**Standard-size steering and joint servo, 25 kg·cm**

**Who needs it and why**
- Operators of small rovers and robot arms. They run the machines themselves and pay for every repair.
- Their present servos strip gears and loosen at the arm. Each failure stops a machine.

**What it must do**
- Digital RC servo with an output arm, travel ±90°.
- At 7.4 V: 2.45 N·m peak for at least 1 s, 0.81 N·m rated, 396°/s, 26 W peak.
- Carry 3.4 kg, rated, at 24 mm from the shaft.
- Free play at the arm: 1° at most.
- Survive a jam without burning out.

**What it must fit**
- Panel cut-out 40.5 × 20.5 mm; four M4 screws on 48 × 10 mm.
- Shaft 10 mm from the cut-out's centre, towards the lead's end. Behind the panel, 10 mm is free there for the lead.
- At most 35 mm behind the panel's face and 20 mm in front, arm included.
- Standard shaft serration: 25 teeth on 5.9 mm, M3 centre screw.
- Arm with M3 threads at 20 and 24 mm for ball links.
- Supply 4 to 8.4 V; pulses of 500 to 2500 µs; three-way 2.54 mm servo plug.

**Conditions**
- Dust, splashes, air up to 40 °C.
- Under 100 g with the arm.

**Repair**
- Gears, motor and position sensor changed with hand tools, without soldering.
- The arm can come off and go back on without gaining play.

**Business**
- 5,000 a year.
- Cost to make: 45 dollars at most.
- The maker is a small precision machine and gear shop. It cannot cut an outside serration this fine, nor grind bores under 3 mm.

## Design

## What the arm asks of the shaft

The peak torque on a link at the inner hole is the worst side load: 2.45 / 0.020 = 122.5 N. At the outer hole, the rated 0.81 N·m gives 0.81 / 0.024 = 34 N, or 3.4 kg.

The speed of 396°/s is 66 rpm. A brushed motor that fits a 20 mm wide body runs at 18,200 rpm, so the train needs about 275:1. At an estimated 77% efficiency, the motor must give 2.45 / (275.7 × 0.77) = 11.5 mN·m.

Heights below count from the underside of the case. The ears rest on the panel at 31.8 mm.

## Main choices

| Question | Chosen | Alternative | Why it loses |
|---|---|---|---|
| Motor and sensor | Brushed motor, potentiometer | Brushless motor, magnetic encoder | More electronics to pay for within 45 dollars |
| Number of stages | Four | Three | With 3.3:1 kept at the output, the other two need 9.1:1 each: 82 teeth × 0.3 = 25 mm, in a bay 17.5 mm wide |
| Gear axes | Two pins, gears stacked | Every gear on its own axis, in line | Centres add up to 37 mm; the motor would stand at x = 27, outside the case |
| Lower output bearing | In the deck under the wheel | Inside the wheel | Only 7.15 mm from the upper one, it carries 316 + 122.5 × 10.25 / 7.15 = 492 N, against a rating of 290 N |
| Case | Milled aluminium | Die-cast zinc | About 36 g of aluminium becomes 88 g |

Raising the upper bearing to spread the pair would add about 7 mm in front of the panel, where only 20 mm is allowed. Die-cast aluminium would be light enough, but 5,000 sets a year would have to pay for three moulds, and the bearing, pin and motor seats would still need milling.

## Folding 275:1 into the case

| Mesh | Teeth | Module | Centres |
|---|---|---|---|
| Motor to gear 1 | 9:47 | 0.3 | 8.4 mm |
| Gear 1 to gear 2 | 12:48 | 0.3 | 9.0 mm |
| Gear 2 to gear 3 | 9:36 | 0.4 | 9.0 mm |
| Gear 3 to output | 10:33 | 0.5 | 10.75 mm |

The total is 275.7:1. The output wheel is 17.1 mm across and clears the bay by 0.2 mm a side.

Gears 1 and 3 share a 2.5 mm pin. Gear 2's 2 mm pin would land on the motor pinion, so a hood on the deck covers the pinion and carries the pin above it. Gear 2's wheel is a bell that turns round this hood.

The last mesh sees 2.45 / 0.00825 / cos 20° = 316 N. Flank pressure is 0.418 × √(316 × 210,000 × 1.52 / 5), about 1,900 MPa. That calls for case-hardened steel. Each compound gear is a pinion with turned-down teeth, pressed into a matching toothed hole in its wheel. Both halves can then be hobbed right through.

## Motor and heat

The motor is 17 mm across and 20 mm long. Its can ends 0.2 mm above the cover's lip, so one 5 mm longer would push the cover down and take the depth behind the panel to nearly 37 mm. It stalls at 14 mN·m and 4.1 A. The board limits it to about 3.5 A, or 11.7 mN·m, so the output gets 11.7 × 275.7 × 0.77 = 2.48 N·m.

After 2 s above 1.3 A, the limit falls to 1.3 A. Both limits belong to the controller's program, which isn't in the design yet. A jam then leaves 1.3² × 1.8 Ω = 3 W in the winding. The aluminium case wraps about 70% of the can's circumference with 0.1 mm of clearance and takes this heat. We estimate a rise of 40 K. In air at 40 °C the case then reaches 80 °C and burns a hand that frees the arm, so a yellow hot-surface label fills the recess in the face beside the arm. The centred arm hides the middle 7 mm of the label's 13.6 mm width, so the mark is printed on each side of it, 3 mm high. Halving the limit instead would leave 2.48 × 0.65 / 3.5 = 0.46 N·m, too little to lift 3.4 kg once the arm is free.

## Output shaft and arm

The bearings stand 14.55 mm apart. With the link force at the arm's top face and in its worst direction:

- upper: 316 × 7.4 / 14.55 + 122.5 × 24.8 / 14.55 = 370 N, rated 440 N
- lower: 316 × 7.15 / 14.55 + 122.5 × 10.25 / 14.55 = 242 N, rated 290 N

A ball centre 5 mm higher raises these to 412 and 284 N, which is the limit.

We cannot cut the shaft's serration. The output gear's blank is therefore metal injection moulded with the serration, web and sensor seat in it. We estimate 4.6 dollars, against 7 for a turned and broached one. We then hob the teeth and grind the journals.

The arm is slit through its socket and drawn shut by two M2 screws, so refitting takes up any play.

The potentiometer hangs under the deck on the output axis. It has no end stops, so overtravel cannot break it. A sprung coupling joins it to the gear without play.

## Materials and processes

| Pieces | Material | Process | What it asks of the shape |
|---|---|---|---|
| Top case, middle case, bottom cover | 6061-T6 | Milled, anodised | Rounded pocket corners |
| Horn | 6061-T6 | Milled, broached, slit, anodised | Undercut where the broach's chips break off |
| Output gear | 16MnCr5 | Metal injection moulded, tapped, hobbed, hardened, ground | Thin web, hollow shaft |
| Three wheels, three pinions | 16MnCr5 | Turned, wheels broached, hobbed, hardened | Through teeth |
| Motor pinion | Brass C360 | Turned, hobbed | Plain bore |
| Sensor coupling | Acetal | Injection moulded | Slot along the mould's opening |
| Grommet | Nitrile | Rubber moulded | Wire way formed by a blade |
| Control board | FR4 | Etched, reflowed | Cut back round the motor |
| Insulator and hot-surface label, thermal pad | PET, silicone | Die cut, the label printed first | Flat |

Motor, potentiometer, bearings, pins, screws, O-rings, connectors and lead are bought.

## Wires and water

The board lies in the bottom cover, with its power transistors underneath on a thermal pad. Motor and sensor have keyed plugs; the lead is soldered. A rubber grommet grips the lead in a window closed all round. Stretched O-rings seal both case joints, and further O-rings seal the shaft and the four case screws.

## Assembly and repair

1. Fit pins and lower bearing to the deck, the motor from below with its screws from above, then the potentiometer.
2. Drop in gear 1, gear 2, the output gear and gear 3, greased.
3. Add the upper bearing, shaft seal, gasket and top case, and stick the hot-surface label into its recess.
4. Build the board into the cover, plug in both connectors and close everything with four M2 × 30 screws.
5. Centre the output and fit the arm.

Repair runs backwards. Compound gears, the output gear with its coupling, and the motor with its pinion are supplied as pressed units.

## Check against the brief

| Target | Verdict |
|---|---|
| 2.45 N·m peak, at least 1 s | 2.48 N·m calculated, for 2 s; efficiency and tooth strength to be tested |
| 0.81 N·m rated, 3.4 kg at 24 mm | To be tested, with the case temperature |
| 396°/s | Missed: 18,200 / 275.7 = 66 rpm is the motor's free speed, with no allowance for drag in the train. A faster winding cures it but needs more current for the peak torque: will the buyer allow more than 26 W? |
| 26 W | 7.4 × 3.5 = 25.9 W, as long as the board holds its current limit; to be tested, as the motor alone would draw 4.1 A |
| ±90° | The track covers 330° and the shaft has no stops; the controller's missing program has to set the travel |
| 1° free play | To be tested. Last mesh (0.02 + 0.03) / 8.25 = 0.35°, the one before 0.19°, the rest 0.07°: about 0.6° |
| Cut-out, 10 mm for the lead | The 40 × 20 mm case fits. The grommet stands out 5.3 mm, so the lead's end goes in first, tilted, and the lead has 4.7 mm left to bend in; both to be tested |
| Screws, shaft position, links | Met, with M4 socket-head screws: their 7 mm heads clear the case by 0.5 mm |
| Serration | Standard size; it is moulded and then hardened, and the arm's socket has only 0.02 mm of play, so the fit is to be tested |
| 35 mm behind, 20 mm in front | Met: 31.8 and 18.1 mm, to the centre screw's head |
| Supply, pulses, plug | Plug met; pulses and the supply range, above all at 4 V, to be tested |
| Under 100 g | To be weighed: 78.5 g estimated, but a piece-by-piece sum with the whole lead gives up to 95 g, partly on estimated masses |
| Dust, splashes, 40 °C, jam | To be tested |
| Repair without soldering | Met for gears, motor and sensor; a new lead needs soldering |
| Arm refits without play | To be tested |
| 45 dollars, 5,000 a year | Not costed; served by the brushed motor, potentiometer and moulded output gear. The price and machine hours of every piece have to be worked out before release |

Weak spots, of which we accept only the last:

- There is no slip clutch, so a full-speed crash into a hard stop can break teeth. Operators pay for stripped gears now, and their need is missed until gear 1 has a clutch between wheel and pinion; its slip torque and room have to be worked out.
- There is no brake, so the arm can be turned by hand when unpowered. A raised load would fall, so the board needs a switch that shorts the motor when power is lost and lets the arm sink slowly. A circuit that works without a supply, and its room on the board, have to be worked out; how slowly the arm sinks has to be tested.
- The bearings have a static margin of only 1.2 with the link at the arm's top face, and almost none with a ball centre 5 mm above it. The buyer has to say how high the ball links stand; beyond those 5 mm, the shaft needs bearings of a higher rating.
- The pinion bores cannot be ground after hardening, so they keep 0.03 mm of play, which causes much of the lost motion.

Still missing from the model below:

- Shorting switch, clutch, the controller's program and the print on the hot-surface label: no release without them.
- Motor winding and output bearings: wait for the buyer's answers, before either is ordered.

design.py (build123d, millimetres) builds the pieces and their assembly, and ends with product, the parts list, where each made piece names the folder of its shop programs. Its other words: bodies: what moves as one, the first standing still; joins: how the copies of a body hold; joints: a tree, each at 0 in the pose drawn; couples: gears, screws, belts and cables; cables: drawn only; order: each copy with the way it comes from, and how far; show: about six seconds of the product at work; yearly: how many are made in a year; spec: the ratings, loads, sizes and flows of such a product; drives: what moves each axis; tools: tool points with their payload. Part 1 of 2:

FILE: design.py
"""Standard-size digital servo, 25 kg cm, with an aluminium case, steel gears and a clamping horn."""
import math
from collections import namedtuple
from functools import cache

from build123d import *


# ---- Case, outside. Heights count from the underside of the bottom cover.
CASE_L, CASE_W, CASE_R = 40, 20, 1.2
LOWER_SEAM, UPPER_SEAM, SHOULDER_Z, STEP_Z, COLLAR_Z = 6, 28, 39.4, 42, 43
EDGE_CHAMFER, TAB_CHAMFER, FOOT_CHAMFER = 0.7, 0.5, 0.4
STEP_W, STEP_X0, STEP_X1, STEP_R = 17.6, -18.8, 18.4, 1.2
SLOPE_X, SLOPE_ANGLE = 3.6, 4
LABEL_X, LABEL_L, LABEL_W, LABEL_R, LABEL_DEPTH = 10.4, 12, 14, 0.8, 0.4
LABEL_T, LABEL_GAP = 0.2, 0.2  # the hot-surface label in that recess
COLLAR_D, SHAFT_HOLE = 12.2, 6.2
TAB_SPAN, TAB_W, TAB_Z0, TAB_Z1, TAB_R, TAB_BLEND = 55, 18.5, 31.8, 34.2, 0.8, 2.1
TAB_RUN_OUT_X, TAB_RUN_OUT_R = 22.2, 1.8  # where the chamfer of a tab ends, in a cone
MOUNT_X, MOUNT_Y, MOUNT_D, MOUNT_SLOT = 48, 10, 4.4, 3.2  # standard servo mounting pattern, 48 x 10
GROOVE_W, GROOVE_PITCH, GROOVE_Z = 1, 3.25, 10.5
GROOVE_LENGTHS = (7, 9, 11, 13, 15)  # along the front from the lead's end, lowest first
GROOVE_DEPTH, GROOVE_CUTTER = 0.4, 10
CORNER_X, CORNER_Y = 35.4, 15.4  # pattern of the case screws
RELIEF_R, RELIEF_DEPTH = 1.9, 1.4

# ---- Case, inside
BAY_X, BAY_HALF, BAY_R = 10, 8.75, 3.5  # eight-sided bay: end centres, half width, corners
LIP_HALF, LIP_H, COVER_LIP_H, LEAD_IN = 8.7, 1.2, 1, 0.3
GASKET_CORD, REBATE_HALF, REBATE_H = 0.5, 9.3, 0.4  # a ring of 30 bore is stretched 2.4% round each lip, and squeezed 20%
COVER_HALF, COVER_FLOOR = 7.9, 1.2
POST_D, POST_THREAD_DEPTH, POST_DRILL_DEPTH = 4, 3.55, 4.1  # the posts that the board is screwed to
REST_D, REST_Y = 8, 6.9  # the rests under its two sockets
DECK_Z0, SENSOR_DECK_Z0, TRAY_Z, TRAY_HALF = 23, 21.4, 26.2, 7.7
TRAY_STEP_X, TRAY_LOW_Z, POCKET_R = 4.3, 25.2, 1.6  # the deck is thinner over the motor
CEILING_Z, VAULT_HALF, VAULT_R, PIN_RIB_W, SEAT_WALL = 37.5, 7.5, 2.1, 5.5, 1.5
HOOD_D, HOOD_Z, CHAMBER_D, CHAMBER_Z = 6.8, 32.4, 4.5, 27.9  # hood over the motor pinion
THRUST_D, THRUST_Z, GEAR_GAP = 4.2, 26.45, 0.2
CRADLE_D, SENSOR_BAY_X, ANVIL_D = 17.2, 0.5, 7
M16, M2, M3 = 1.6, 2, 3
M16_CLEAR, M2_CLEAR, M3_CLEAR = 1.8, 2.2, 3.2
CASE_THREAD_DEPTH, CASE_DRILL_DEPTH = 4.5, 6
SCREW_RING_CORD, SCREW_RING_SEAT, SCREW_RING_DEPTH = 0.5, 2.8, 0.6

# ---- Gear train, 275.7 : 1. Each wheel has its pinion's profile shift, negative.
Gear = namedtuple("Gear", "module teeth shift tip_d pressure backlash")


def stage(module, pinion, wheel, shift, backlash):
    """A pinion with slightly topped teeth, and its wheel."""
    return (Gear(module, pinion, shift, module * (pinion + 1.8 + 2 * shift), 20, backlash / 2),
            Gear(module, wheel, -shift, module * (wheel + 2 - 2 * shift), 20, backlash / 2))


def centres(a, b):
    return a.module * (a.teeth + b.teeth) / 2


def root_d(gear):
    return gear.module * (gear.teeth - 2.5 + 2 * gear.shift)


MOTOR_PINION, WHEEL_1 = stage(0.3, 9, 47, 0.5, 0.025)
WHEEL_1 = WHEEL_1._replace(backlash=0.05)  # thinner teeth, as the motor's seat and the pins' are cut from opposite sides of the deck
PINION_1, WHEEL_2 = stage(0.3, 12, 48, 0.6, 0.025)
PINION_2, WHEEL_3 = stage(0.4, 9, 36, 0.55, 0.02)
PINION_3, OUTPUT_WHEEL = stage(0.5, 10, 33, 0.4, 0.02)

OUTPUT_X = -10
MIDDLE_X = OUTPUT_X + centres(PINION_3, OUTPUT_WHEEL)
FAR_X = MIDDLE_X + centres(PINION_2, WHEEL_3)
MOTOR_X = MIDDLE_X + centres(MOTOR_PINION, WHEEL_1)

MIDDLE_PIN_D, FAR_PIN_D, PIN_PLAY, SEAT_PLAY, PIN_PRESS = 2.5, 2, 0.03, 0.015, 0.01  # in the gears, the top case and the deck
FLANK_PRESS, TIP_PRESS, ROOT_ROOM = 0.02, 0.02, 0.1  # of a spigot's teeth in their wheel
EASE_1, EASE_2, EASE_3, EASE_RUN = 0.04, 0.02, 0.02, 0.3  # each pinion's bore is wider under its spigot and a little beyond, where the press closes it
MIDDLE_PIN_L, FAR_PIN_Z, FAR_PIN_L, PIN_ROOM = 18, 29.7, 10, 0.4  # the middle pin ends flush with the deck's underside
WHEEL_1_Z, WHEEL_1_H = 26.5, 1
WHEEL_2_Z, WHEEL_2_H = 27.8, 1.5
WHEEL_3_Z, WHEEL_3_H = 34.9, 2.3
OUTPUT_Z, OUTPUT_H, RIM_BORE, RECESS_H = 29.6, 5, 12, 1.4
BELL_D, BELL_BORE, BELL_ROOF_Z, BELL_TOP_Z = 9, 7.3, 32.7, 34.5
MOTOR_PINION_Z, MOTOR_PINION_H, MOTOR_PINION_BORE = 25.3, 2.3, 1.45
PINION_1_Z, PINION_1_H, SPIGOT_1_D = WHEEL_1_Z, 3.05, 3.9
PINION_2_Z, PINION_2_H, SPIGOT_2_D = 32.5, 4.9, 4
PINION_3_Z, PINION_3_H, SPIGOT_3_D = OUTPUT_Z, 7.8, 5.2
GEAR_CHAMFER = 0.1
PINION_1_CHAMFER = 0.5  # keeps its tips clear of the output wheel's when gear 1 floats up its pin

# ---- Output shaft and its bearings
SPLINE_TEETH, SPLINE_D, SPLINE_ROOT, SPLINE_FLANK = 25, 5.9, 5.3, 37.5  # standard 25T servo serration: tooth and groove are equal at mid depth
SPLINE_TOP, SPLINE_CHAMFER, SHAFT_COUNTERSINK = 47.2, 0.6, 3.5
JOURNAL_LEAD_IN, JOURNAL_CHAMFER = 0.6, 0.2
UPPER_BEARING, LOWER_BEARING = (6, 13, 3.5), (6, 12, 3)  # bore, outside, width; their seats are H7
JOURNAL_D, SHAFT_SHOULDER_D = 5.995, 6.5  # g5: both bearings slide on by hand
SHAFT_THREAD_DEPTH, SHAFT_DRILL_DEPTH, SHAFT_HOLLOW_D, SHAFT_HOLLOW_Z = 6.2, 7.4, 3.6, 37.5
RING_RELIEF_D, UPPER_RELIEF_H, LOWER_RELIEF_H = 9, 0.1, 0.4  # keep the case off the inner rings
SHAFT_RING_CORD, SHAFT_RING_SEAT, SHAFT_RING_H, SHAFT_RING_LEAD_IN, END_PLAY = 0.8, 7.3, 1, 0.15, 0.1
COUPLING_SEAT, COUPLING_FLATS, COUPLING_SEAT_H, COUPLING_PRESS = 4.6, 4, 6.2, 0.1
COUPLING_H, JAW_L, JAW_W, JAW_SPAN, JAW_GAP = 6, 3.8, 2.6, 4.3, 2.3
JAW_PAD_L, JAW_PINCH = 0.8, 0.04  # each jaw is sprung so far by the sensor's shaft
LOWER_BEARING_Z = TRAY_Z - LOWER_BEARING[2]
COUPLING_Z = LOWER_BEARING_Z + COUPLING_SEAT_H - COUPLING_H

# ---- Motor and potentiometer
MOTOR_D, CAN_L, CAN_WALL, CAP_D, CAP_L = 17, 15.8, 0.6, 15.4, 4.2
MOTOR_FACE, MOTOR_BOSS_D, MOTOR_BOSS_H, MOTOR_SHAFT_D = 2, 4.46, 1, 1.5
MAGNET_BORE, ARMATURE_D, ARMATURE_L, ARMATURE_Z, COMMUTATOR_D, CAP_FLOOR = 12.4, 12, 10, -14, 4, 1.7
MOTOR_SCREW_Y, MOTOR_LEAD_Y, MOTOR_LEAD_PITCH, MOTOR_LEAD_Z = 5.5, -2.2, 1.4, 6.5
POT_W, POT_H, POT_EAR_X, POT_EAR_Y, POT_EAR_W, POT_EAR_H = 10, 4.5, 4, 6.7, 3.6, 1
POT_BUSH_D, POT_BUSH_H, POT_SEAT_D = 4.45, 1.2, 4.5
POT_SHAFT_D, POT_FLATS, POT_SHAFT_TOP = 3, 2.2, 26.2
LUG_Y, LUG_PITCH, LUG_W, LUG_T, LUG_L = 4.5, 2.5, 1.2, 0.3, 1.5

# ---- Horn, about the output axis, from its underside
HORN_Z, HORN_H, HUB_D, NECK_R, HORN_CHAMFER = 44, 5.5, 14.5, 10, 0.2
ARM_W, ARM_H, ARM_TIP = 7, 3.7, 27.2
PAD_W, PAD_X0, PAD_X1 = 5.4, 17.3, 26.5
HORN_HOLES, HORN_COUNTERSINK = (20, 24), 3.5  # M3, for ball links
SLIT_W, SLIT_END_X, SLIT_END_D = 0.5, 9.2, 2.6
WELL_D, WELL_Z = 8.2, 3.9
SOCKET_BORE, SPLINE_PLAY, UNDERCUT_D, UNDERCUT_W = 5.4, 0.02, 6.1, 0.7  # the broach's chips break off in the undercut
CLAMP_Z, CLAMP_POCKET_W, CLAMP_POCKET_H, CLAMP_POCKET_R, CLAMP_SPOT_D = 1.9, 4.4, 4.1, 1, 4
FRONT_CLAMP_X, FRONT_CLAMP_Y = 4.4, -3.6  # where the head bears
REAR_CLAMP_X, REAR_CLAMP_Y = -5.3, 2.8

# ---- Board, lead and grommet
BOARD_Z, BOARD_T, BOARD_HALF, BOARD_X0, BOARD_X1, BOARD_CUT_D = 4.7, 1, 7.6, -16.8, 2.4, 16.2
BOARD_SCREWS = [(-12.2, 5.3), (0, -5.3)]
LEAD_PAD_X, LEAD_HOLE = -14.7, 0.9
Socket = namedtuple("Socket", "x y ways pitch length width height mated wall")
MOTOR_SOCKET = Socket(-3.1, 4.6, 2, 2.5, 7.5, 3.8, 6, 8.1, 0.5)  # JST EH
SENSOR_SOCKET = Socket(-10.2, -5.05, 3, 1, 5, 2.9, 4.25, 6.3, 0.4)  # JST SH
SOCKET_FLOOR, SOCKET_KEY, PIN_W, PIN_HOLE, PIN_TAIL, PIN_OFFSET = 1.2, 0.6, 0.64, 1, 3.2, 0.3
BULK_X, BULK_Y, BULK_PITCH, BULK_HOLE, BULK_H = -10.2, -0.1, 2, 0.8, 7  # the bulk capacitor, from its plus lead
INSULATOR_T, INSULATOR_GAP = 0.2, 0.2
THERMAL_PAD_X, THERMAL_PAD_Y, THERMAL_PAD_L, THERMAL_PAD_W, THERMAL_PAD_R, THERMAL_PAD_T = -3.7, 0.4, 7, 5.5, 1.2, 3.5  # the transistors sink 23% into it
WIRE_D, MOTOR_WIRE_D, SENSOR_WIRE_D = 1.5, 1.1, 0.7
FOLD_X, FOLD_R, TWIST_L, PLUG_X, PLUG_Y = -43, 6.3, 9, 0, 11.5
LEAD_Z, BOARD_TOP = BOARD_Z - WIRE_D / 2, BOARD_Z + BOARD_T
NOSE_L, NOSE_W, NOSE_H, NOSE_TAPER, GROMMET_R = 5.3, 6.2, 2.9, 2, 0.5
FLANGE_L, FLANGE_W, FLANGE_H = 0.9, 6.9, 3.6
WAIST_L, WAIST_W, WAIST_H = 0.5, 6.4, 3.1
MOUTH_W, MOUTH_H, MOUTH_DEPTH = 5, 1.7, 0.5
WINDOW_W, WINDOW_H, WINDOW_LEAD_IN = 5.8, 2.7, 0.1
BARB_L, BARB_H, BARB_TAPER, BEAD_L, BEAD_H, RIBBON_WEB, WIRE_GRIP = 0.9, 0.45, 30, 1.1, 0.1, 0.8, 0.2
PLUG_L, PLUG_W, PLUG_H, PLUG_KEY, PLUG_PITCH, CONTACT_X, CONTACT_W = 14, 7.9, 2.7, 0.7, 2.54, 1, 1.6  # JR servo socket

UP = (Align.CENTER, Align.CENTER, Align.MIN)
DOWN = (Align.CENTER, Align.CENTER, Align.MAX)
CORNERS = [(sx * CORNER_X / 2, sy * CORNER_Y / 2) for sx in (-1, 1) for sy in (-1, 1)]
MOUNTS = [(sx * MOUNT_X / 2, sy * MOUNT_Y / 2) for sx in (-1, 1) for sy in (-1, 1)]
MOTOR_SCREWS = [(MOTOR_X, s * MOTOR_SCREW_Y) for s in (-1, 1)]
POT_SCREWS = [(OUTPUT_X + POT_EAR_X, s * POT_EAR_Y) for s in (-1, 1)]
LEAD_PADS = [(LEAD_PAD_X, k * WIRE_D) for k in (-1, 0, 1)]
MOTOR_PINS = [(MOTOR_SOCKET.x + s * MOTOR_SOCKET.pitch / 2, MOTOR_SOCKET.y + PIN_OFFSET) for s in (-1, 1)]
PIN_SEATS = [(MIDDLE_X, MIDDLE_PIN_D + SEAT_PLAY, DECK_Z0 + MIDDLE_PIN_L + PIN_ROOM),
             (FAR_X, FAR_PIN_D + SEAT_PLAY, FAR_PIN_Z + FAR_PIN_L + PIN_ROOM)]  # in the top case: x, bore, floor
BEARING_TOP = CEILING_Z + UPPER_BEARING[2] + END_PLAY
SHAFT_RING_Z = BEARING_TOP + UPPER_RELIEF_H
DECK_TOP = UPPER_SEAM + LIP_H


# ---------------------------------------------------------------- outlines
def level(z):
    return Plane.XY.offset(z)


def polar(r, degrees):
    return r * math.cos(math.radians(degrees)), r * math.sin(math.radians(degrees))


def edges_at(shape, z):
    return [e for e in shape.edges() if abs(e.bounding_box().min.Z - z) < 1e-4 and abs(e.bounding_box().max.Z - z) < 1e-4]


@cache
def case_outline(inset=0):
    with BuildSketch(mode=Mode.PRIVATE) as outline:
        RectangleRounded(CASE_L - 2 * inset, CASE_W - 2 * inset, CASE_R - inset)
    return outline.sketch


@cache
def bay_outline(half):
    """The eight-sided bay that passes inside the case screws, at any half width."""
    with BuildSketch(mode=Mode.PRIVATE) as outline:
        Rectangle(2 * (BAY_X + half), 2 * half)
        chamfer(outline.vertices(), half * (1 - math.tan(math.radians(22.5))))
        fillet(outline.vertices(), BAY_R + half - BAY_HALF)
    return outline.sketch


def step_outline():
    with BuildSketch(mode=Mode.PRIVATE) as outline:
        with Locations(((STEP_X0 + STEP_X1) / 2, 0)):
            RectangleRounded(STEP_X1 - STEP_X0, STEP_W, STEP_R)
    return outline.sketch


def label_outline():
    with BuildSketch(mode=Mode.PRIVATE) as outline:
        with Locations((LABEL_X, 0)):
            RectangleRounded(LABEL_L, LABEL_W, LABEL_R)
    return outline.sketch


def tab_outline():
    """Both tabs as one plate, with their slotted holes."""
    with BuildSketch(mode=Mode.PRIVATE) as outline:
        RectangleRounded(TAB_SPAN, TAB_W, TAB_R)
        with Locations(*MOUNTS):
            Circle(MOUNT_D / 2, mode=Mode.SUBTRACT)
        with GridLocations(TAB_SPAN, MOUNT_Y, 2, 2):
            Rectangle(TAB_SPAN - MOUNT_X, MOUNT_SLOT, mode=Mode.SUBTRACT)
    return outline.sketch


def tab_root_outline():
    """The case with the roots of its tabs blended in."""
    with BuildSketch(mode=Mode.PRIVATE) as outline:
        add(case_outline())
        add(tab_outline())
        fillet([v for v in outline.vertices() if abs(abs(v.Y) - TAB_W / 2) < 1e-4 and abs(v.X) < CASE_L / 2], TAB_BLEND)
    return outline.sketch


def sharp_corners(outline):
    """The vertices of an outline at which its edges are not tangent."""
    edges = outline.wire().order_edges()
    places = [a @ 1 for a, b in zip(edges, edges[1:] + edges[:1]) if (a % 1).get_angle(b % 0) > 1]
    return [v for v in outline.vertices() if any((v.center() - p).length < 1e-4 for p in places)]


def cover_floor_outline(inset=0):
    """The cover's tray under the board, round two posts and two rests."""
    with BuildSketch(mode=Mode.PRIVATE) as outline:
        add(bay_outline(COVER_HALF - inset))
        for (x, y), walls in zip(BOARD_SCREWS, ((90, 135), (270,))):
            for outward in walls:
                dx, dy = polar(POST_D, outward)
                with Locations((x + dx, y + dy)):
                    SlotCenterToCenter(2 * POST_D, POST_D + 2 * inset, rotation=outward, mode=Mode.SUBTRACT)
        with Locations((MOTOR_SOCKET.x, REST_Y + REST_D / 2), (SENSOR_SOCKET.x + POST_D / 2, -REST_Y - REST_D / 2)):
            Circle(REST_D / 2 + inset, mode=Mode.SUBTRACT)
        fillet(sharp_corners(outline), POCKET_R - inset)
    return outline.sketch


def vault_outline():
    """The pocket in the top case's ceiling, round the rib that carries both pins."""
    with BuildSketch(mode=Mode.PRIVATE) as outline:
        add(bay_outline(VAULT_HALF))
        with Locations((OUTPUT_X + UPPER_BEARING[1] / 2 + SEAT_WALL, 0)):
            Rectangle(CASE_L, CASE_W, align=(Align.MAX, Align.CENTER), mode=Mode.SUBTRACT)
        with Locations(((OUTPUT_X + FAR_X) / 2, 0)):
            SlotCenterToCenter(FAR_X - OUTPUT_X, PIN_RIB_W, mode=Mode.SUBTRACT)
        fillet(sharp_corners(outline), VAULT_R)
    return outline.sketch


def low_tray_outline():
    """The lower part of the gear tray, in which the motor's screws lie."""
    with BuildSketch(mode=Mode.PRIVATE) as outline:
        add(bay_outline(TRAY_HALF))
        with Locations((TRAY_STEP_X, 0)):
            Rectangle(CASE_L, CASE_W, align=(Align.MAX, Align.CENTER), mode=Mode.SUBTRACT)
        fillet(sharp_corners(outline), POCKET_R)
    return outline.sketch


def hood_outline():
    """Round, less the room that wheel 1 needs to drop in."""
    with BuildSketch(mode=Mode.PRIVATE) as outline:
        with Locations((FAR_X, 0)):
            Circle(HOOD_D / 2)
        with Locations((MIDDLE_X, 0)):
            Circle(WHEEL_1.tip_d / 2 + GEAR_GAP, mode=Mode.SUBTRACT)
    return outline.sketch


def well_outline():
    """The room under the deck: a bay for sensor and board parts, and a cradle for the motor."""
    with BuildSketch(mode=Mode.PRIVATE) as outline:
        add(bay_outline(BAY_HALF))
        with Locations((SENSOR_BAY_X + BAY_R, 0)):
            Rectangle(CASE_L, CASE_W, align=(Align.MIN, Align.CENTER), mode=Mode.SUBTRACT)
        fillet(outline.vertices().group_by(Axis.X)[-1], BAY_R)
        with Locations((MOTOR_X, 0)):
            Circle(CRADLE_D / 2)
    return outline.sketch


def motor_seat_outline():
    """The face that the motor is screwed to, with room for an anvil under the middle pin."""
    with BuildSketch(mode=Mode.PRIVATE) as outline:
        with Locations((MOTOR_X, 0)):
            Circle(CRADLE_D / 2)
        with Locations((MIDDLE_X + MIDDLE_PIN_D / 2, 0)):
            Circle(ANVIL_D / 2)
    return outline.sketch


GROOVE_RUN_OUT = math.sqrt(GROOVE_DEPTH * (GROOVE_CUTTER - GROOVE_DEPTH))


def groove_ends(row):
    """Where a groove round the lead's end leaves its full depth, at the front and at the rear."""
    return [length - CASE_L / 2 - GROOVE_RUN_OUT for length in (GROOVE_LENGTHS[row], GROOVE_LENGTHS[-1 - row])]


def groove_outline(row):
    front, rear = groove_ends(row)
    with BuildSketch(mode=Mode.PRIVATE) as outline:
        with Locations((front, -CASE_W / 2), (rear, CASE_W / 2)):
            Rectangle(CASE_L, CASE_W, align=(Align.MAX, Align.CENTER))
        y = CASE_W / 2 - GROOVE_DEPTH + GROOVE_CUTTER / 2
        with Locations((front, -y), (rear, y)):
            Circle(GROOVE_CUTTER / 2)
        add(case_outline(GROOVE_DEPTH), mode=Mode.SUBTRACT)
    return outline.sketch


def relief_outline():
    """The four corner steps in which the screw heads lie."""
    reach = CASE_W / 2
    with BuildSketch(mode=Mode.PRIVATE) as outline:
        with GridLocations(CORNER_X + reach - 2 * RELIEF_R, CORNER_Y + reach - 2 * RELIEF_R, 2, 2):
            RectangleRounded(reach, reach, RELIEF_R)
    return outline.sketch


def horn_outline():
    with BuildSketch(mode=Mode.PRIVATE) as outline:
        Circle(HUB_D / 2)
        with Locations((ARM_TIP / 2, 0)):
            SlotOverall(ARM_TIP, ARM_W)
        fillet([v for v in outline.vertices() if abs(math.hypot(v.X, v.Y) - HUB_D / 2) < 1e-4 and abs(v.Y) > 1], NECK_R)
    return outline.sketch


def horn_pad_outline():
    with BuildSketch(mode=Mode.PRIVATE) as outline:
        with Locations(((PAD_X0 + PAD_X1) / 2, 0)):
            SlotOverall(PAD_X1 - PAD_X0, PAD_W)
    return outline.sketch


def clamp_pocket_outline():
    """The pockets for the heads of the two clamp screws; the rear one is open to the side."""
    with BuildSketch(mode=Mode.PRIVATE) as outline:
        with Locations((FRONT_CLAMP_X, FRONT_CLAMP_Y)):
            RectangleRounded(CLAMP_POCKET_W, HUB_D / 2, CLAMP_POCKET_R, align=(Align.CENTER, Align.MAX))
        with Locations((REAR_CLAMP_X + CLAMP_POCKET_W / 2, REAR_CLAMP_Y)):
            RectangleRounded(HUB_D / 2, HUB_D / 2, CLAMP_POCKET_R, align=(Align.MAX, Align.MIN))
    return outline.sketch


def board_outline():
    """From the grommet to the motor, and cut back round its brush cap."""
    with BuildSketch(mode=Mode.PRIVATE) as outline:
        add(bay_outline(BOARD_HALF))
        with Locations(((BOARD_X0 + BOARD_X1) / 2, 0)):
            Rectangle(BOARD_X1 - BOARD_X0, CASE_W, mode=Mode.INTERSECT)
        with Locations((MOTOR_X, 0)):
            Circle(BOARD_CUT_D / 2, mode=Mode.SUBTRACT)
    return outline.sketch


def flatted_outline(d=POT_SHAFT_D, flats=POT_FLATS):
    """A round with two flats: the potentiometer's shaft, or the coupling and its seat."""
    with BuildSketch(mode=Mode.PRIVATE) as outline:
        Circle(d / 2)
        Rectangle(2 * d, flats, mode=Mode.INTERSECT)
    return outline.sketch


def half_tooth(gear, r):
    """Half the angle, in degrees, that an involute tooth fills at radius r."""
    pressure = math.radians(gear.pressure)
    pitch_r = gear.module * gear.teeth / 2
    thick = gear.module * (math.pi / 2 + 2 * gear.shift * math.tan(pressure)) - gear.backlash
    roll = math.acos(min(pitch_r * math.cos(pressure) / r, 1))
    return math.degrees(thick / 2 / pitch_r + math.tan(pressure) - pressure - math.tan(roll) + roll)


@cache
def teeth_outline(gear):
    """Involute teeth, the first on +x."""
    tip, root, pitch = gear.tip_d / 2, root_d(gear) / 2, 360 / gear.teeth
    start = max(root, gear.module * gear.teeth / 2 * math.cos(math.radians(gear.pressure)))
    flank = [(r, half_tooth(gear, r)) for r in (start, 0.55 * start + 0.45 * tip, tip)]
    rising, falling, foot = [polar(r, -a) for r, a in flank], [polar(r, a) for r, a in reversed(flank)], flank[0][1]
    with BuildLine(mode=Mode.PRIVATE) as tooth:
        ThreePointArc(*rising)
        ThreePointArc(rising[-1], (tip, 0), falling[0])
        ThreePointArc(*falling)
        ThreePointArc(falling[-1], polar(root, pitch / 2), polar(start, pitch - foot))
    arcs = tooth.edges()
    return Face(Wire([arc.rotate(Axis.Z, k * pitch) for k in range(gear.teeth) for arc in arcs]))


def seat_outline(pinion, spigot_d):
    """The toothed hole in a wheel. The flanks grip and the tips centre; the roots are clear."""
    with BuildSketch(mode=Mode.PRIVATE) as outline:
        add(teeth_outline(pinion._replace(backlash=pinion.backlash + FLANK_PRESS)))
        Circle((root_d(pinion) + ROOT_ROOM) / 2)
        Circle((spigot_d - TIP_PRESS) / 2, mode=Mode.INTERSECT)
    return outline.sketch


def spline_outline(core_d=SPLINE_ROOT, play=0):
    """Straight-sided teeth on a round core, the first on +x; with play, the socket that takes them."""
    middle, flank = (SPLINE_D + SPLINE_ROOT) / 4, math.radians(SPLINE_FLANK)
    half = math.pi * middle / SPLINE_TEETH / 2 + play / math.cos(flank)
    side = [(r, half - (r - middle) * math.tan(flank)) for r in (core_d / 2 - 0.03, SPLINE_D / 2 + play)]
    with BuildSketch(mode=Mode.PRIVATE) as outline:
        Circle(core_d / 2)
        with PolarLocations(0, SPLINE_TEETH):
            Polygon(*[(r, -y) for r, y in side], *reversed(side), align=None)
    return outline.sketch


def spline_socket_outline():
    return spline_outline(SOCKET_BORE, SPLINE_PLAY)


def section(*points):
    """A half section, from (radius, height) corners, to revolve about z."""
    with BuildSketch(Plane.XZ, mode=Mode.PRIVATE) as half:
        Polygon(*points, align=None)
    return half.sketch


def prism(outline, z0, z1, mode=Mode.ADD):
    """Extrudes an outline between two heights, in the part that is being built."""
    return extrude(outline.moved(Pos(0, 0, z0)), amount=z1 - z0, dir=(0, 0, 1), mode=mode)


def disc(d, *places):
    with BuildSketch(mode=Mode.PRIVATE) as discs:
        with Locations(*(places or [(0, 0)])):
            Circle(d / 2)
    return discs.sketch


def slope_z(x):
    """The height of the raised step of the top case."""
    return STEP_Z - max(x - SLOPE_X, 0) * math.tan(math.radians(SLOPE_ANGLE))


# ---------------------------------------------------------------- case
def make_top_case():
    axis = (OUTPUT_X, 0)
    slope = Plane((SLOPE_X, 0, STEP_Z), x_dir=(0, 1, 0), z_dir=Vector(0, 0, 1).rotate(Axis.Y, SLOPE_ANGLE))
    with BuildPart() as step:
        prism(step_outline(), SHOULDER_Z, STEP_Z)
        split(bisect_by=slope, keep=Keep.BOTTOM)
        walls = step.faces().filter_by(lambda f: abs(f.normal_at().Z) < 0.5)
        chamfer([e for e in walls.edges() if e.bounding_box().min.Z > SHOULDER_Z + 0.1], EDGE_CHAMFER)
    with BuildPart() as label:
        prism(label_outline(), SHOULDER_Z, COLLAR_Z)
        split(bisect_by=slope.offset(-LABEL_DEPTH), keep=Keep.TOP)
    with BuildPart() as tabs:
        prism(tab_outline(), TAB_Z0, TAB_Z1)
        chamfer(edges_at(tabs, TAB_Z1), TAB_CHAMFER)
        with BuildSketch(level(TAB_Z0)):
            Rectangle(2 * TAB_RUN_OUT_X, CASE_W)
            Rectangle(TAB_SPAN, TAB_W - 2 * TAB_CHAMFER, mode=Mode.SUBTRACT)
            add(tab_root_outline(), mode=Mode.INTERSECT)
        extrude(amount=TAB_Z1 - TAB_Z0)
        with Locations((0, 0, TAB_Z1)):
            with GridLocations(2 * TAB_RUN_OUT_X, TAB_W + 2 * (TAB_RUN_OUT_R - TAB_CHAMFER), 2, 2):
                Cone(TAB_RUN_OUT_R / 2, TAB_RUN_OUT_R, TAB_RUN_OUT_R / 2, align=DOWN, mode=Mode.SUBTRACT)
    with BuildPart() as case:
        prism(case_outline(), UPPER_SEAM, SHOULDER_Z)
        chamfer(edges_at(case, SHOULDER_Z), EDGE_CHAMFER)
        add(tabs.part)
        add(step.part)
        add(label.part, mode=Mode.SUBTRACT)
        prism(disc(COLLAR_D, axis), STEP_Z, COLLAR_Z)
        chamfer(edges_at(case, COLLAR_Z), EDGE_CHAMFER)
        # gear bay, ceiling pocket and gasket rebate
        prism(bay_outline(BAY_HALF), UPPER_SEAM, CEILING_Z, Mode.SUBTRACT)
        prism(vault_outline(), CEILING_Z, SHOULDER_Z, Mode.SUBTRACT)
        prism(bay_outline(REBATE_HALF), UPPER_SEAM, UPPER_SEAM + REBATE_H, Mode.SUBTRACT)
        # bearing seat, O-ring seat and shaft hole
        seat = UPPER_BEARING[1] / 2
        with Locations(axis):
            with Locations((0, 0, CEILING_Z)):
                Cone(seat + LEAD_IN, seat, LEAD_IN, align=UP, mode=Mode.SUBTRACT)
            with Locations((0, 0, SHAFT_RING_Z)):
                Cone(SHAFT_RING_SEAT / 2 + SHAFT_RING_LEAD_IN, SHAFT_RING_SEAT / 2, SHAFT_RING_LEAD_IN, align=UP, mode=Mode.SUBTRACT)
        prism(disc(2 * seat, axis), CEILING_Z, BEARING_TOP, Mode.SUBTRACT)
        prism(disc(RING_RELIEF_D, axis), BEARING_TOP, SHAFT_RING_Z, Mode.SUBTRACT)
        prism(disc(SHAFT_RING_SEAT, axis), SHAFT_RING_Z, SHAFT_RING_Z + SHAFT_RING_H, Mode.SUBTRACT)
        prism(disc(SHAFT_HOLE, axis), BEARING_TOP, COLLAR_Z, Mode.SUBTRACT)
        # seats of the gear pins and threads of the case screws
        for x, bore, floor in PIN_SEATS:
            prism(disc(bore, (x, 0)), CEILING_Z, floor, Mode.SUBTRACT)
            with Locations((x, 0, CEILING_Z)):
                Cone(bore / 2 + LEAD_IN, bore / 2, LEAD_IN, align=UP, mode=Mode.SUBTRACT)
        prism(disc(M2, *CORNERS), UPPER_SEAM, UPPER_SEAM + CASE_THREAD_DEPTH, Mode.SUBTRACT)
        prism(disc(M2 - 0.4, *CORNERS), UPPER_SEAM, UPPER_SEAM + CASE_DRILL_DEPTH, Mode.SUBTRACT)
    return case.part


def make_middle_case():
    axis = (OUTPUT_X, 0)
    with BuildPart() as case:
        prism(case_outline(), LOWER_SEAM, UPPER_SEAM)
        # cooling grooves
        for row in range(len(GROOVE_LENGTHS)):
            z = GROOVE_Z + row * GROOVE_PITCH
            for turn in (0, 180):
                prism(groove_outline(row).rotate(Axis.Z, turn), z - GROOVE_W / 2, z + GROOVE_W / 2, Mode.SUBTRACT)
        # gear deck with its locating lip, tray and hood
        prism(bay_outline(LIP_HALF), UPPER_SEAM, DECK_TOP)
        chamfer(edges_at(case, DECK_TOP), LEAD_IN)
        prism(bay_outline(TRAY_HALF), TRAY_Z, DECK_TOP, Mode.SUBTRACT)
        prism(low_tray_outline(), TRAY_LOW_Z, TRAY_Z, Mode.SUBTRACT)
        prism(disc(THRUST_D, (MIDDLE_X, 0)), TRAY_Z, THRUST_Z)
        prism(hood_outline(), TRAY_LOW_Z, HOOD_Z)
        # seat of the lower bearing
        prism(disc(LOWER_BEARING[1], axis), LOWER_BEARING_Z, TRAY_Z, Mode.SUBTRACT)
        prism(disc(RING_RELIEF_D, axis), LOWER_BEARING_Z - LOWER_RELIEF_H, LOWER_BEARING_Z, Mode.SUBTRACT)
        with Locations((OUTPUT_X, 0, TRAY_Z)):
            Cone(LOWER_BEARING[1] / 2, LOWER_BEARING[1] / 2 + LEAD_IN, LEAD_IN, align=DOWN, mode=Mode.SUBTRACT)
        # motor cradle, sensor bay, seat of the cover's lip and gasket rebate
        prism(well_outline(), LOWER_SEAM, SENSOR_DECK_Z0, Mode.SUBTRACT)
        prism(motor_seat_outline(), SENSOR_DECK_Z0, DECK_Z0, Mode.SUBTRACT)
        prism(bay_outline(BAY_HALF), LOWER_SEAM, LOWER_SEAM + LIP_H, Mode.SUBTRACT)
        prism(bay_outline(REBATE_HALF), LOWER_SEAM, LOWER_SEAM + REBATE_H, Mode.SUBTRACT)
        # holes for motor, sensor, pins and screws
        prism(disc(CHAMBER_D, (MOTOR_X, 0)), DECK_Z0, CHAMBER_Z, Mode.SUBTRACT)
        prism(disc(POT_SEAT_D, axis), SENSOR_DECK_Z0, LOWER_BEARING_Z, Mode.SUBTRACT)
        with Locations((MOTOR_X, 0, DECK_Z0), (OUTPUT_X, 0, SENSOR_DECK_Z0)):
            Cone(CHAMBER_D / 2 + LEAD_IN, CHAMBER_D / 2, LEAD_IN, align=UP, mode=Mode.SUBTRACT)
        prism(disc(MIDDLE_PIN_D - PIN_PRESS, (MIDDLE_X, 0)), DECK_Z0, THRUST_Z, Mode.SUBTRACT)
        prism(disc(FAR_PIN_D, (FAR_X, 0)), FAR_PIN_Z - PIN_ROOM, HOOD_Z, Mode.SUBTRACT)
        prism(disc(M16_CLEAR, *MOTOR_SCREWS), DECK_Z0, TRAY_LOW_Z, Mode.SUBTRACT)
        prism(disc(M16, *POT_SCREWS), SENSOR_DECK_Z0, TRAY_Z, Mode.SUBTRACT)
        prism(disc(M2_CLEAR, *CORNERS), LOWER_SEAM, UPPER_SEAM, Mode.SUBTRACT)
    return case.part


def make_bottom_cover():
    lip_top = LOWER_SEAM + COVER_LIP_H
    with BuildPart() as cover:
        prism(case_outline(), 0, LOWER_SEAM)
        chamfer(edges_at(cover, 0), FOOT_CHAMFER)
        prism(relief_outline(), 0, RELIEF_DEPTH, Mode.SUBTRACT)
        # unbroken lip, and the tray with the board's posts and rests
        prism(bay_outline(LIP_HALF), LOWER_SEAM, lip_top)
        chamfer(edges_at(cover, lip_top), LEAD_IN)
        prism(bay_outline(COVER_HALF), BOARD_Z, lip_top, Mode.SUBTRACT)
        prism(cover_floor_outline(), COVER_FLOOR, BOARD_Z, Mode.SUBTRACT)
        prism(disc(M16, *BOARD_SCREWS), BOARD_Z - POST_THREAD_DEPTH, BOARD_Z, Mode.SUBTRACT)
        prism(disc(M16 - 0.35, *BOARD_SCREWS), BOARD_Z - POST_DRILL_DEPTH, BOARD_Z, Mode.SUBTRACT)
        # the grommet's window, closed all round under the gasket
        with BuildSketch(Plane.YZ.offset(-CASE_L / 2)):
            with Locations((0, LEAD_Z)):
                SlotOverall(WINDOW_W, WINDOW_H)
        extrude(amount=CASE_L / 2 + BOARD_X0, mode=Mode.SUBTRACT)
        chamfer(cover.faces().sort_by(Axis.X)[0].inner_wires()[0].edges(), WINDOW_LEAD_IN)
        # screw holes with seats for their O-rings
        prism(disc(M2_CLEAR, *CORNERS), RELIEF_DEPTH, LOWER_SEAM, Mode.SUBTRACT)
        prism(disc(SCREW_RING_SEAT, *CORNERS), RELIEF_DEPTH, RELIEF_DEPTH + SCREW_RING_DEPTH, Mode.SUBTRACT)
    return cover.part


def make_horn():
    socket = SPLINE_TOP - HORN_Z
    with BuildPart() as horn:
        prism(horn_outline(), HORN_H - ARM_H, HORN_H)
        chamfer(edges_at(horn, HORN_H), HORN_CHAMFER)
        prism(disc(HUB_D), 0, HORN_H - ARM_H)
        prism(horn_pad_outline(), 0, HORN_H - ARM_H)
        # 25T socket with its lead-in and undercut
        prism(spline_socket_outline(), 0, socket, Mode.SUBTRACT)
        Cone(UNDERCUT_D / 2, SOCKET_BORE / 2 - 0.1, (UNDERCUT_D - SOCKET_BORE) / 2 + 0.1, align=UP, mode=Mode.SUBTRACT)
        prism(disc(UNDERCUT_D), socket - UNDERCUT_W, socket, Mode.SUBTRACT)
        # well of the centre screw, and the link holes
        prism(disc(WELL_D), WELL_Z, HORN_H, Mode.SUBTRACT)
        prism(disc(M3_CLEAR), 0, HORN_H, Mode.SUBTRACT)
        prism(disc(M3, *[(x, 0) for x in HORN_HOLES]), 0, HORN_H, Mode.SUBTRACT)
        with Locations(*[(x, 0, HORN_H) for x in HORN_HOLES]):
            Cone(M3 / 2, HORN_COUNTERSINK / 2, (HORN_COUNTERSINK - M3) / 2, align=DOWN, mode=Mode.SUBTRACT)
        # the clamp: a slit that ends in a hole, drawn shut by a screw from each side
        prism(disc(SLIT_END_D, (SLIT_END_X, 0)), 0, HORN_H, Mode.SUBTRACT)
        with Locations((SLIT_END_X, 0)):
            Box(2 * HUB_D, SLIT_W, HORN_H, align=(Align.MAX, Align.CENTER, Align.MIN), mode=Mode.SUBTRACT)
        prism(clamp_pocket_outline(), 0, CLAMP_POCKET_H, Mode.SUBTRACT)
        for x, y in ((FRONT_CLAMP_X, FRONT_CLAMP_Y), (REAR_CLAMP_X, REAR_CLAMP_Y)):
            with Locations(Plane((x, y, CLAMP_Z), z_dir=(0, y, 0))):
                Cylinder(CLAMP_SPOT_D / 2, HUB_D / 2, align=UP, mode=Mode.SUBTRACT)
                Cylinder(M2_CLEAR / 2, abs(y), align=DOWN, mode=Mode.SUBTRACT)
                Cylinder(M2 / 2, HUB_D, align=DOWN, mode=Mode.SUBTRACT)
    return horn.part


# ---------------------------------------------------------------- gears
def output_profile():
    """(radius, height) of the output gear's outside, from the foot of the serration down, at the heights in the case."""
    journal, shoulder, tip, wheel_top = JOURNAL_D / 2, SHAFT_SHOULDER_D / 2, OUTPUT_WHEEL.tip_d / 2, OUTPUT_Z + OUTPUT_H
    upper = [(shoulder, wheel_top - RECESS_H + LEAD_IN), (shoulder + LEAD_IN, wheel_top - RECESS_H), (RIM_BORE / 2 - LEAD_IN, wheel_top - RECESS_H),
             (RIM_BORE / 2, wheel_top), (tip, wheel_top)]
    lower = [(r, OUTPUT_Z + wheel_top - z) for r, z in reversed(upper)]
    return [(SPLINE_D / 2 - JOURNAL_CHAMFER, COLLAR_Z), (journal, COLLAR_Z - JOURNAL_LEAD_IN), (journal, CEILING_Z), (shoulder, CEILING_Z), *upper, *lower,
            (shoulder, TRAY_Z), (journal, TRAY_Z), (journal, LOWER_BEARING_Z + JOURNAL_CHAMFER), (journal - JOURNAL_CHAMFER, LOWER_BEARING_Z)]


def make_output_gear():
    """Wheel, both journals and the serration in one."""
    spline = SPLINE_D / 2
    with BuildPart() as gear:
        prism(spline_outline(), COLLAR_Z, SPLINE_TOP)
        revolve(section((spline - SPLINE_CHAMFER, SPLINE_TOP), (spline + SPLINE_CHAMFER, SPLINE_TOP - 2 * SPLINE_CHAMFER),
                        (spline + SPLINE_CHAMFER, SPLINE_TOP)), Axis.Z, mode=Mode.SUBTRACT)
        revolve(section((0, COLLAR_Z), *output_profile(), (0, LOWER_BEARING_Z)), Axis.Z)
        prism(disc(CASE_W) - teeth_outline(OUTPUT_WHEEL), OUTPUT_Z, OUTPUT_Z + OUTPUT_H, Mode.SUBTRACT)
        # the hollow, with the coupling's seat
        prism(disc(SHAFT_HOLLOW_D), LOWER_BEARING_Z, SHAFT_HOLLOW_Z, Mode.SUBTRACT)
        prism(flatted_outline(COUPLING_SEAT, COUPLING_FLATS), LOWER_BEARING_Z, LOWER_BEARING_Z + COUPLING_SEAT_H, Mode.SUBTRACT)
        # thread of the centre screw
        prism(disc(M3), SPLINE_TOP - SHAFT_THREAD_DEPTH, SPLINE_TOP, Mode.SUBTRACT)
        prism(disc(M3 - 0.5), SPLINE_TOP - SHAFT_DRILL_DEPTH, SPLINE_TOP, Mode.SUBTRACT)
        with Locations((0, 0, SPLINE_TOP)):
            Cone(M3 / 2, SHAFT_COUNTERSINK / 2, (SHAFT_COUNTERSINK - M3) / 2, align=DOWN, mode=Mode.SUBTRACT)
    return gear.part


def pinion(gear, height, pin_d, ease, spigot_d, spigot_z0, spigot_z1, top_chamfer=0):
    """A pinion whose teeth are turned down over a part of their length, to press into a wheel."""
    with BuildPart() as part:
        prism(teeth_outline(gear), 0, height)
        prism(disc(2 * gear.tip_d) - disc(spigot_d), spigot_z0, spigot_z1, Mode.SUBTRACT)
        prism(disc(pin_d + PIN_PLAY), 0, height, Mode.SUBTRACT)
        prism(disc(pin_d + PIN_PLAY + ease), spigot_z0 - EASE_RUN, spigot_z1 + EASE_RUN, Mode.SUBTRACT)
        if top_chamfer:
            inner, outer = gear.tip_d / 2 - top_chamfer, gear.tip_d / 2 + top_chamfer
            revolve(section((inner, height), (outer, height - 2 * top_chamfer), (outer, height)), Axis.Z, mode=Mode.SUBTRACT)
    return part.part


def make_pinion_1():
    return pinion(PINION_1, PINION_1_H, MIDDLE_PIN_D, EASE_1, SPIGOT_1_D, 0, WHEEL_1_H, PINION_1_CHAMFER)


def make_pinion_2():
    return pinion(PINION_2, PINION_2_H, FAR_PIN_D, EASE_2, SPIGOT_2_D, 0, BELL_TOP_Z - PINION_2_Z)


def make_pinion_3():
    return pinion(PINION_3, PINION_3_H, MIDDLE_PIN_D, EASE_3, SPIGOT_3_D, WHEEL_3_Z - PINION_3_Z, PINION_3_H)


def make_motor_pinion():
    with BuildPart() as part:
        prism(teeth_outline(MOTOR_PINION), 0, MOTOR_PINION_H)
        prism(disc(MOTOR_PINION_BORE), 0, MOTOR_PINION_H, Mode.SUBTRACT)
    return part.part


def make_wheel_1():
    with BuildPart() as wheel:
        prism(teeth_outline(WHEEL_1), 0, WHEEL_1_H)
        prism(seat_outline(PINION_1, SPIGOT_1_D), 0, WHEEL_1_H, Mode.SUBTRACT)
    return wheel.part


def make_wheel_2():
    """Bell-shaped, to cover the hood."""
    with BuildPart() as wheel:
        prism(teeth_outline(WHEEL_2), 0, WHEEL_2_H)
        prism(disc(BELL_D), WHEEL_2_H, BELL_TOP_Z - WHEEL_2_Z)
        chamfer(edges_at(wheel, BELL_TOP_Z - WHEEL_2_Z), LEAD_IN)
        prism(disc(BELL_BORE), 0, BELL_ROOF_Z - WHEEL_2_Z, Mode.SUBTRACT)
        prism(seat_outline(PINION_2, SPIGOT_2_D), 0, BELL_TOP_Z - WHEEL_2_Z, Mode.SUBTRACT)
    return wheel.part


def make_wheel_3():
    with BuildPart() as wheel:
        prism(teeth_outline(WHEEL_3), 0, WHEEL_3_H)
        prism(seat_outline(PINION_3, SPIGOT_3_D), 0, WHEEL_3_H, Mode.SUBTRACT)
    return wheel.part


def jaw_gap_outline():
    """The slot between the coupling's jaws, seen along y: a lead-in, the two pads, and room over them."""
    gap, pad = JAW_GAP / 2, POT_FLATS / 2 - JAW_PINCH
    side = [(pad + LEAD_IN, 0), (pad, 2 * LEAD_IN), (pad, 2 * LEAD_IN + JAW_PAD_L), (gap, 3 * LEAD_IN + JAW_PAD_L), (gap, JAW_L)]
    with BuildSketch(Plane.XZ, mode=Mode.PRIVATE) as outline:
        Polygon(*side, *[(-x, z) for x, z in reversed(side)], align=None)
        fillet(outline.vertices().group_by(Axis.Y)[-1], LEAD_IN)
    return outline.sketch


def make_sensor_coupling():
    """Only the flatted head is pressed into the output gear. The jaws hang free in the seat and pinch the flats of the sensor's shaft
    with 3 N each: there is no play, and the shaft slides in and floats with under 3 N of thrust."""
    with BuildPart() as coupling:
        prism(flatted_outline(COUPLING_SEAT + COUPLING_PRESS, COUPLING_FLATS + COUPLING_PRESS), JAW_L, COUPLING_H)
        chamfer(edges_at(coupling, COUPLING_H), JOURNAL_CHAMFER)
        prism(flatted_outline(JAW_SPAN, JAW_W), 0, JAW_L)
        extrude(jaw_gap_outline(), amount=JAW_W / 2, both=True, mode=Mode.SUBTRACT)
    return coupling.part


# ---------------------------------------------------------------- board, sheets and grommet
def make_control_board():
    with BuildPart() as board:
        prism(board_outline(), 0, BOARD_T)
        prism(disc(M16_CLEAR, *BOARD_SCREWS), 0, BOARD_T, Mode.SUBTRACT)
        prism(disc(PIN_HOLE, *MOTOR_PINS), 0, BOARD_T, Mode.SUBTRACT)
        prism(disc(LEAD_HOLE, *LEAD_PADS), 0, BOARD_T, Mode.SUBTRACT)
        prism(disc(BULK_HOLE, (BULK_X, BULK_Y), (BULK_X, BULK_Y + BULK_PITCH)), 0, BOARD_T, Mode.SUBTRACT)
    return board.part


def thermal_pad_outline():
    """Under the four transistors of the bridge."""
    with BuildSketch(mode=Mode.PRIVATE) as outline:
        with Locations((THERMAL_PAD_X, THERMAL_PAD_Y)):
            RectangleRounded(THERMAL_PAD_L, THERMAL_PAD_W, THERMAL_PAD_R)
    return outline.sketch


def make_insulator():  # its window locates the thermal pad
    with BuildPart() as sheet:
        prism(cover_floor_outline(INSULATOR_GAP), 0, INSULATOR_T)
        prism(thermal_pad_outline(), 0, INSULATOR_T, Mode.SUBTRACT)
    return sheet.part


def make_hot_label():  # its print, a hot-surface mark on each side of the centred arm, is left out
    with BuildPart() as sheet:
        with BuildSketch():
            RectangleRounded(LABEL_L - 2 * LABEL_GAP, LABEL_W - 2 * LABEL_GAP, LABEL_R - LABEL_GAP)
        extrude(amount=LABEL_T)
    return sheet.part


def make_thermal_pad():
    with BuildPart() as pad:
        prism(thermal_pad_outline(), 0, THERMAL_PAD_T)
    return pad.part


def ribbon_outline():
    """The way of the three wires through the grommet, across x; it is narrower than they are, and grips them against a pull."""
    with BuildSketch(Plane.YZ, mode=Mode.PRIVATE) as outline:
        Rectangle(2 * WIRE_D, RIBBON_WEB)
        with GridLocations(WIRE_D, 0, 3, 1):
            Circle((WIRE_D - WIRE_GRIP) / 2)
    return outline.sketch


def mouth_outline():
    """The recess in the grommet's nose from which the wires leave."""
    with BuildSketch(Plane.YZ.offset(-NOSE_L), mode=Mode.PRIVATE) as outline:
        RectangleRounded(MOUTH_W, MOUTH_H, GROMMET_R)
    return outline.sketch


def make_grommet():
    """About the lead's centre line; x = 0 is the outside of the case."""
    wall = CASE_L / 2 - BAY_X - COVER_HALF
    with BuildPart() as grommet:
        with BuildSketch(Plane.YZ.offset(-NOSE_L)):
            RectangleRounded(NOSE_W, NOSE_H, GROMMET_R)
        extrude(amount=NOSE_L - FLANGE_L - WAIST_L, taper=-NOSE_TAPER)
        with BuildSketch(Plane.YZ.offset(-WAIST_L)):
            RectangleRounded(FLANGE_W, FLANGE_H, GROMMET_R)
        extrude(amount=-FLANGE_L)
        with BuildSketch(Plane.YZ):
            RectangleRounded(WAIST_W, WAIST_H, GROMMET_R)
        extrude(amount=-WAIST_L)
        fillet(grommet.edges().filter_by_position(Axis.X, -NOSE_L, -NOSE_L), GROMMET_R / 2)
        # neck, the bead that is squeezed 25% in the window and closes on the wires, and the barb
        for x, length, proud, taper in ((0, wall, 0, 0), ((wall - BEAD_L) / 2, BEAD_L, BEAD_H, 0), (wall, BARB_L, BARB_H, BARB_TAPER)):
            with BuildSketch(Plane.YZ.offset(x)):
                SlotOverall(WINDOW_W + 2 * proud, WINDOW_H + 2 * proud)
            extrude(amount=length, taper=taper)
        extrude(ribbon_outline(), amount=2 * NOSE_L, both=True, mode=Mode.SUBTRACT)
        extrude(mouth_outline(), amount=MOUTH_DEPTH, mode=Mode.SUBTRACT)
    return grommet.part


# ---------------------------------------------------------------- bought parts
def make_motor_can():  # can, magnet and brush cap, hanging from the front face
    with BuildPart() as can:
        prism(disc(MOTOR_D), -CAN_L, 0)
        fillet(edges_at(can, 0), CAN_WALL)
        prism(disc(CAP_D), -CAN_L - CAP_L, -CAN_L)
        prism(disc(MOTOR_BOSS_D), 0, MOTOR_BOSS_H)
        prism(disc(MAGNET_BORE), CAP_FLOOR - CAN_L - CAP_L, -MOTOR_FACE - CAN_WALL, Mode.SUBTRACT)
        prism(disc(MOTOR_SHAFT_D + 0.04), -CAN_L - CAP_L, MOTOR_BOSS_H, Mode.SUBTRACT)
        prism(disc(M16, (0, -MOTOR_SCREW_Y), (0, MOTOR_SCREW_Y)), -MOTOR_FACE - CAN_WALL / 2, 0, Mode.SUBTRACT)
    return can.part

def make_motor_rotor():  # shaft, three-pole armature and commutator; the shaft's knurl is left plain
    with BuildPart() as rotor:
        with BuildSketch(level(ARMATURE_Z)):
            Circle(ARMATURE_D / 2)
            with PolarLocations(ARMATURE_D / 2, 3):
                Rectangle(ARMATURE_D / 2, MOTOR_SHAFT_D, mode=Mode.SUBTRACT)
        extrude(amount=ARMATURE_L)
        prism(disc(COMMUTATOR_D), END_PLAY + CAP_FLOOR - CAN_L - CAP_L, -MOTOR_FACE - CAN_WALL - END_PLAY)
        prism(disc(MOTOR_SHAFT_D), -CAN_L - CAP_L, MOTOR_PINION_Z + MOTOR_PINION_H - DECK_Z0)
    return rotor.part


def make_potentiometer_body():  # hanging from its seating face
    with BuildPart() as body:
        with BuildSketch():
            RectangleRounded(POT_W, POT_W, POT_EAR_H)
        extrude(amount=-POT_H)
        with BuildSketch():
            with Locations((POT_EAR_X, 0)):
                SlotCenterToCenter(2 * POT_EAR_Y, POT_EAR_W, rotation=90)
        extrude(amount=-POT_EAR_H)
        prism(disc(POT_BUSH_D), 0, POT_BUSH_H)
        with Locations((0, LUG_Y, -POT_H)):
            with GridLocations(LUG_PITCH, 0, 3, 1):
                Box(LUG_W, LUG_T, LUG_L, align=DOWN)
        prism(disc(M16_CLEAR, (POT_EAR_X, -POT_EAR_Y), (POT_EAR_X, POT_EAR_Y)), -POT_EAR_H, 0, Mode.SUBTRACT)
        prism(disc(POT_SHAFT_D + 0.04), 1 - POT_H, POT_BUSH_H, Mode.SUBTRACT)
    return body.part


def make_potentiometer_shaft():
    with BuildPart() as shaft:
        prism(disc(POT_SHAFT_D), 1 + END_PLAY - POT_H, POT_BUSH_H)
        prism(flatted_outline(), POT_BUSH_H, POT_SHAFT_TOP - SENSOR_DECK_Z0)
        chamfer(edges_at(shaft, POT_SHAFT_TOP - SENSOR_DECK_Z0), LEAD_IN)
    return shaft.part


def ring(bore, outside, width):
    with BuildPart() as part:
        prism(disc(outside), 0, width)
        prism(disc(bore), 0, width, Mode.SUBTRACT)
        chamfer(part.edges().filter_by(GeomType.CIRCLE), 0.1)
    return part.part


def inner_ring(bore, outside, width):  # balls and cage are drawn as part of the outer ring
    return ring(bore, bore + 0.28 * (outside - bore), width)


def outer_ring(bore, outside, width):
    return ring(bore + 0.36 * (outside - bore), outside, width)


def dowel(d, length):
    with BuildPart() as pin:
        Cylinder(d / 2, length, align=UP)
        chamfer(pin.edges().filter_by(GeomType.CIRCLE), 0.15)
    return pin.part


def o_ring(bore, cord):
    with BuildPart() as seal:
        Torus((bore + cord) / 2, cord / 2)
    return seal.part


def make_case_gasket():  # an O-ring, as it hugs its lip
    path = bay_outline(LIP_HALF + GASKET_CORD / 2).wire()
    with BuildPart() as gasket:
        with BuildSketch(Plane(path @ 0, z_dir=path % 0)):
            Circle(GASKET_CORD / 2)
        sweep(path=path)
    return gasket.part


def pan_screw(d, length, head_d, head_h):
    with BuildPart() as screw:
        Cylinder(head_d / 2, head_h, align=UP)
        fillet(edges_at(screw, head_h), 0.4 * head_h)
        Cylinder(d / 2, length, align=DOWN)
        chamfer(edges_at(screw, -length), 0.12 * d)
        for turn in (0, 90):  # cross recess
            with BuildSketch(Plane.XZ.rotated((0, 0, turn))):
                Polygon((-0.15 * d, 0.3 * head_h), (0.15 * d, 0.3 * head_h), (0.52 * d, head_h), (-0.52 * d, head_h), align=None)
            extrude(amount=0.11 * d, both=True, mode=Mode.SUBTRACT)
    return screw.part


def cap_screw(d, length, head_d=3.8, key=1.5):
    with BuildPart() as screw:
        Cylinder(head_d / 2, d, align=UP)
        chamfer(edges_at(screw, d), 0.1 * d)
        Cylinder(d / 2, length, align=DOWN)
        chamfer(edges_at(screw, -length), 0.12 * d)
        with BuildSketch(level(d)):
            RegularPolygon(key / 2, 6, major_radius=False)
        extrude(amount=-0.55 * d, mode=Mode.SUBTRACT)
    return screw.part


def keyed_outline(socket):
    """The mouth of a board socket; two bevelled corners let its plug in one way round only."""
    with BuildSketch(mode=Mode.PRIVATE) as outline:
        Rectangle(socket.length - 2 * socket.wall, socket.width - 2 * socket.wall)
        chamfer(outline.vertices().group_by(Axis.Y)[-1], SOCKET_KEY)
    return outline.sketch


def board_socket(socket, tails=False):  # standing on the board; its contacts are left out
    with BuildPart() as shroud:
        Box(socket.length, socket.width, socket.height, align=UP)
        prism(keyed_outline(socket), SOCKET_FLOOR, socket.height, Mode.SUBTRACT)
        if tails:
            with Locations((0, PIN_OFFSET)), GridLocations(socket.pitch, 0, socket.ways, 1):
                Box(PIN_W, PIN_W, PIN_TAIL, align=DOWN)
    return shroud.part


def board_plug(socket):  # as it sits in its socket
    with BuildPart() as plug:
        prism(keyed_outline(socket), SOCKET_FLOOR, socket.height)
        with Locations((0, 0, socket.height)):
            Box(socket.length, socket.width, socket.mated - socket.height, align=UP)
    return plug.part


def make_plug_housing():  # wires enter at x = 0; two bevelled edges key it
    with BuildPart() as plug:
        Box(PLUG_L, PLUG_W, PLUG_H, align=(Align.MIN, Align.CENTER, Align.CENTER))
        chamfer(plug.edges().filter_by(Axis.X).group_by(Axis.Z)[-1], PLUG_KEY)
        with GridLocations(0, PLUG_PITCH, 1, 3):
            Box(PLUG_L - CONTACT_X, CONTACT_W, CONTACT_W, align=(Align.MIN, Align.CENTER, Align.CENTER), mode=Mode.SUBTRACT)
            Box(PLUG_L, CONTACT_W / 2, CONTACT_W / 2, align=(Align.MIN, Align.CENTER, Align.CENTER), mode=Mode.SUBTRACT)
    return plug.part


def make_plug_contact():
    with BuildPart() as contact:
        with Locations((CONTACT_X, 0, 0)):
            Box(PLUG_L - 2 * CONTACT_X, CONTACT_W, CONTACT_W, align=(Align.MIN, Align.CENTER, Align.CENTER))
        with Locations((PLUG_L / 2, 0, 0)):
            Box(PLUG_L / 2, CONTACT_W / 2, CONTACT_W / 2, align=(Align.MIN, Align.CENTER, Align.CENTER), mode=Mode.SUBTRACT)
    return contact.part


# ---------------------------------------------------------------- places
def meshed(gear, turn, mate, toward):
    """The turn of mate, which stands in direction toward from gear, at which their teeth interlock."""
    return (toward + 180 + 180 / mate.teeth - (turn - toward) * gear.teeth / mate.teeth) % (360 / mate.teeth)


TURN_3 = meshed(OUTPUT_WHEEL, 0, PINION_3, 0)
TURN_2 = meshed(WHEEL_3, TURN_3, PINION_2, 0)
TURN_1 = meshed(WHEEL_2, TURN_2, PINION_1, 180)
TURN_MOTOR = meshed(WHEEL_1, TURN_1, MOTOR_PINION, 0)


def at(x, z, turn=0):
    return Location((x, 0, z), (0, 0, turn))


def from_below(x, y, z):
    return Location((x, y, z), (180, 0, 0))


LEAD = [  # x, y, z, heading and twist of the ribbon's middle: straight out, then folded back behind the case
    (LEAD_PAD_X, 0, LEAD_Z, 180, 0),
    (-CASE_L / 2 - NOSE_L, 0, LEAD_Z, 180, 0),
    (FOLD_X + TWIST_L, 0, LEAD_Z, 180, 35),
    (FOLD_X, 0, LEAD_Z, 180, 70),
    (FOLD_X - FOLD_R, FOLD_R, 1.5 * WIRE_D, 90, 110),
    (FOLD_X, 2 * FOLD_R, WIRE_D, 0, 150),
    (FOLD_X + TWIST_L, 2 * FOLD_R, WIRE_D / 2, 0, 180),
    (-CASE_L / 2, 2 * FOLD_R, WIRE_D / 2, 0, 180),
    (PLUG_X - TWIST_L, 2 * FOLD_R, 1.5 * WIRE_D, 0, 230),
    (PLUG_X + CONTACT_X, PLUG_Y, PLUG_W / 2, 0, 270),
]
PLUG_AT = Location((PLUG_X, PLUG_Y, PLUG_W / 2), (-90, 0, 0))
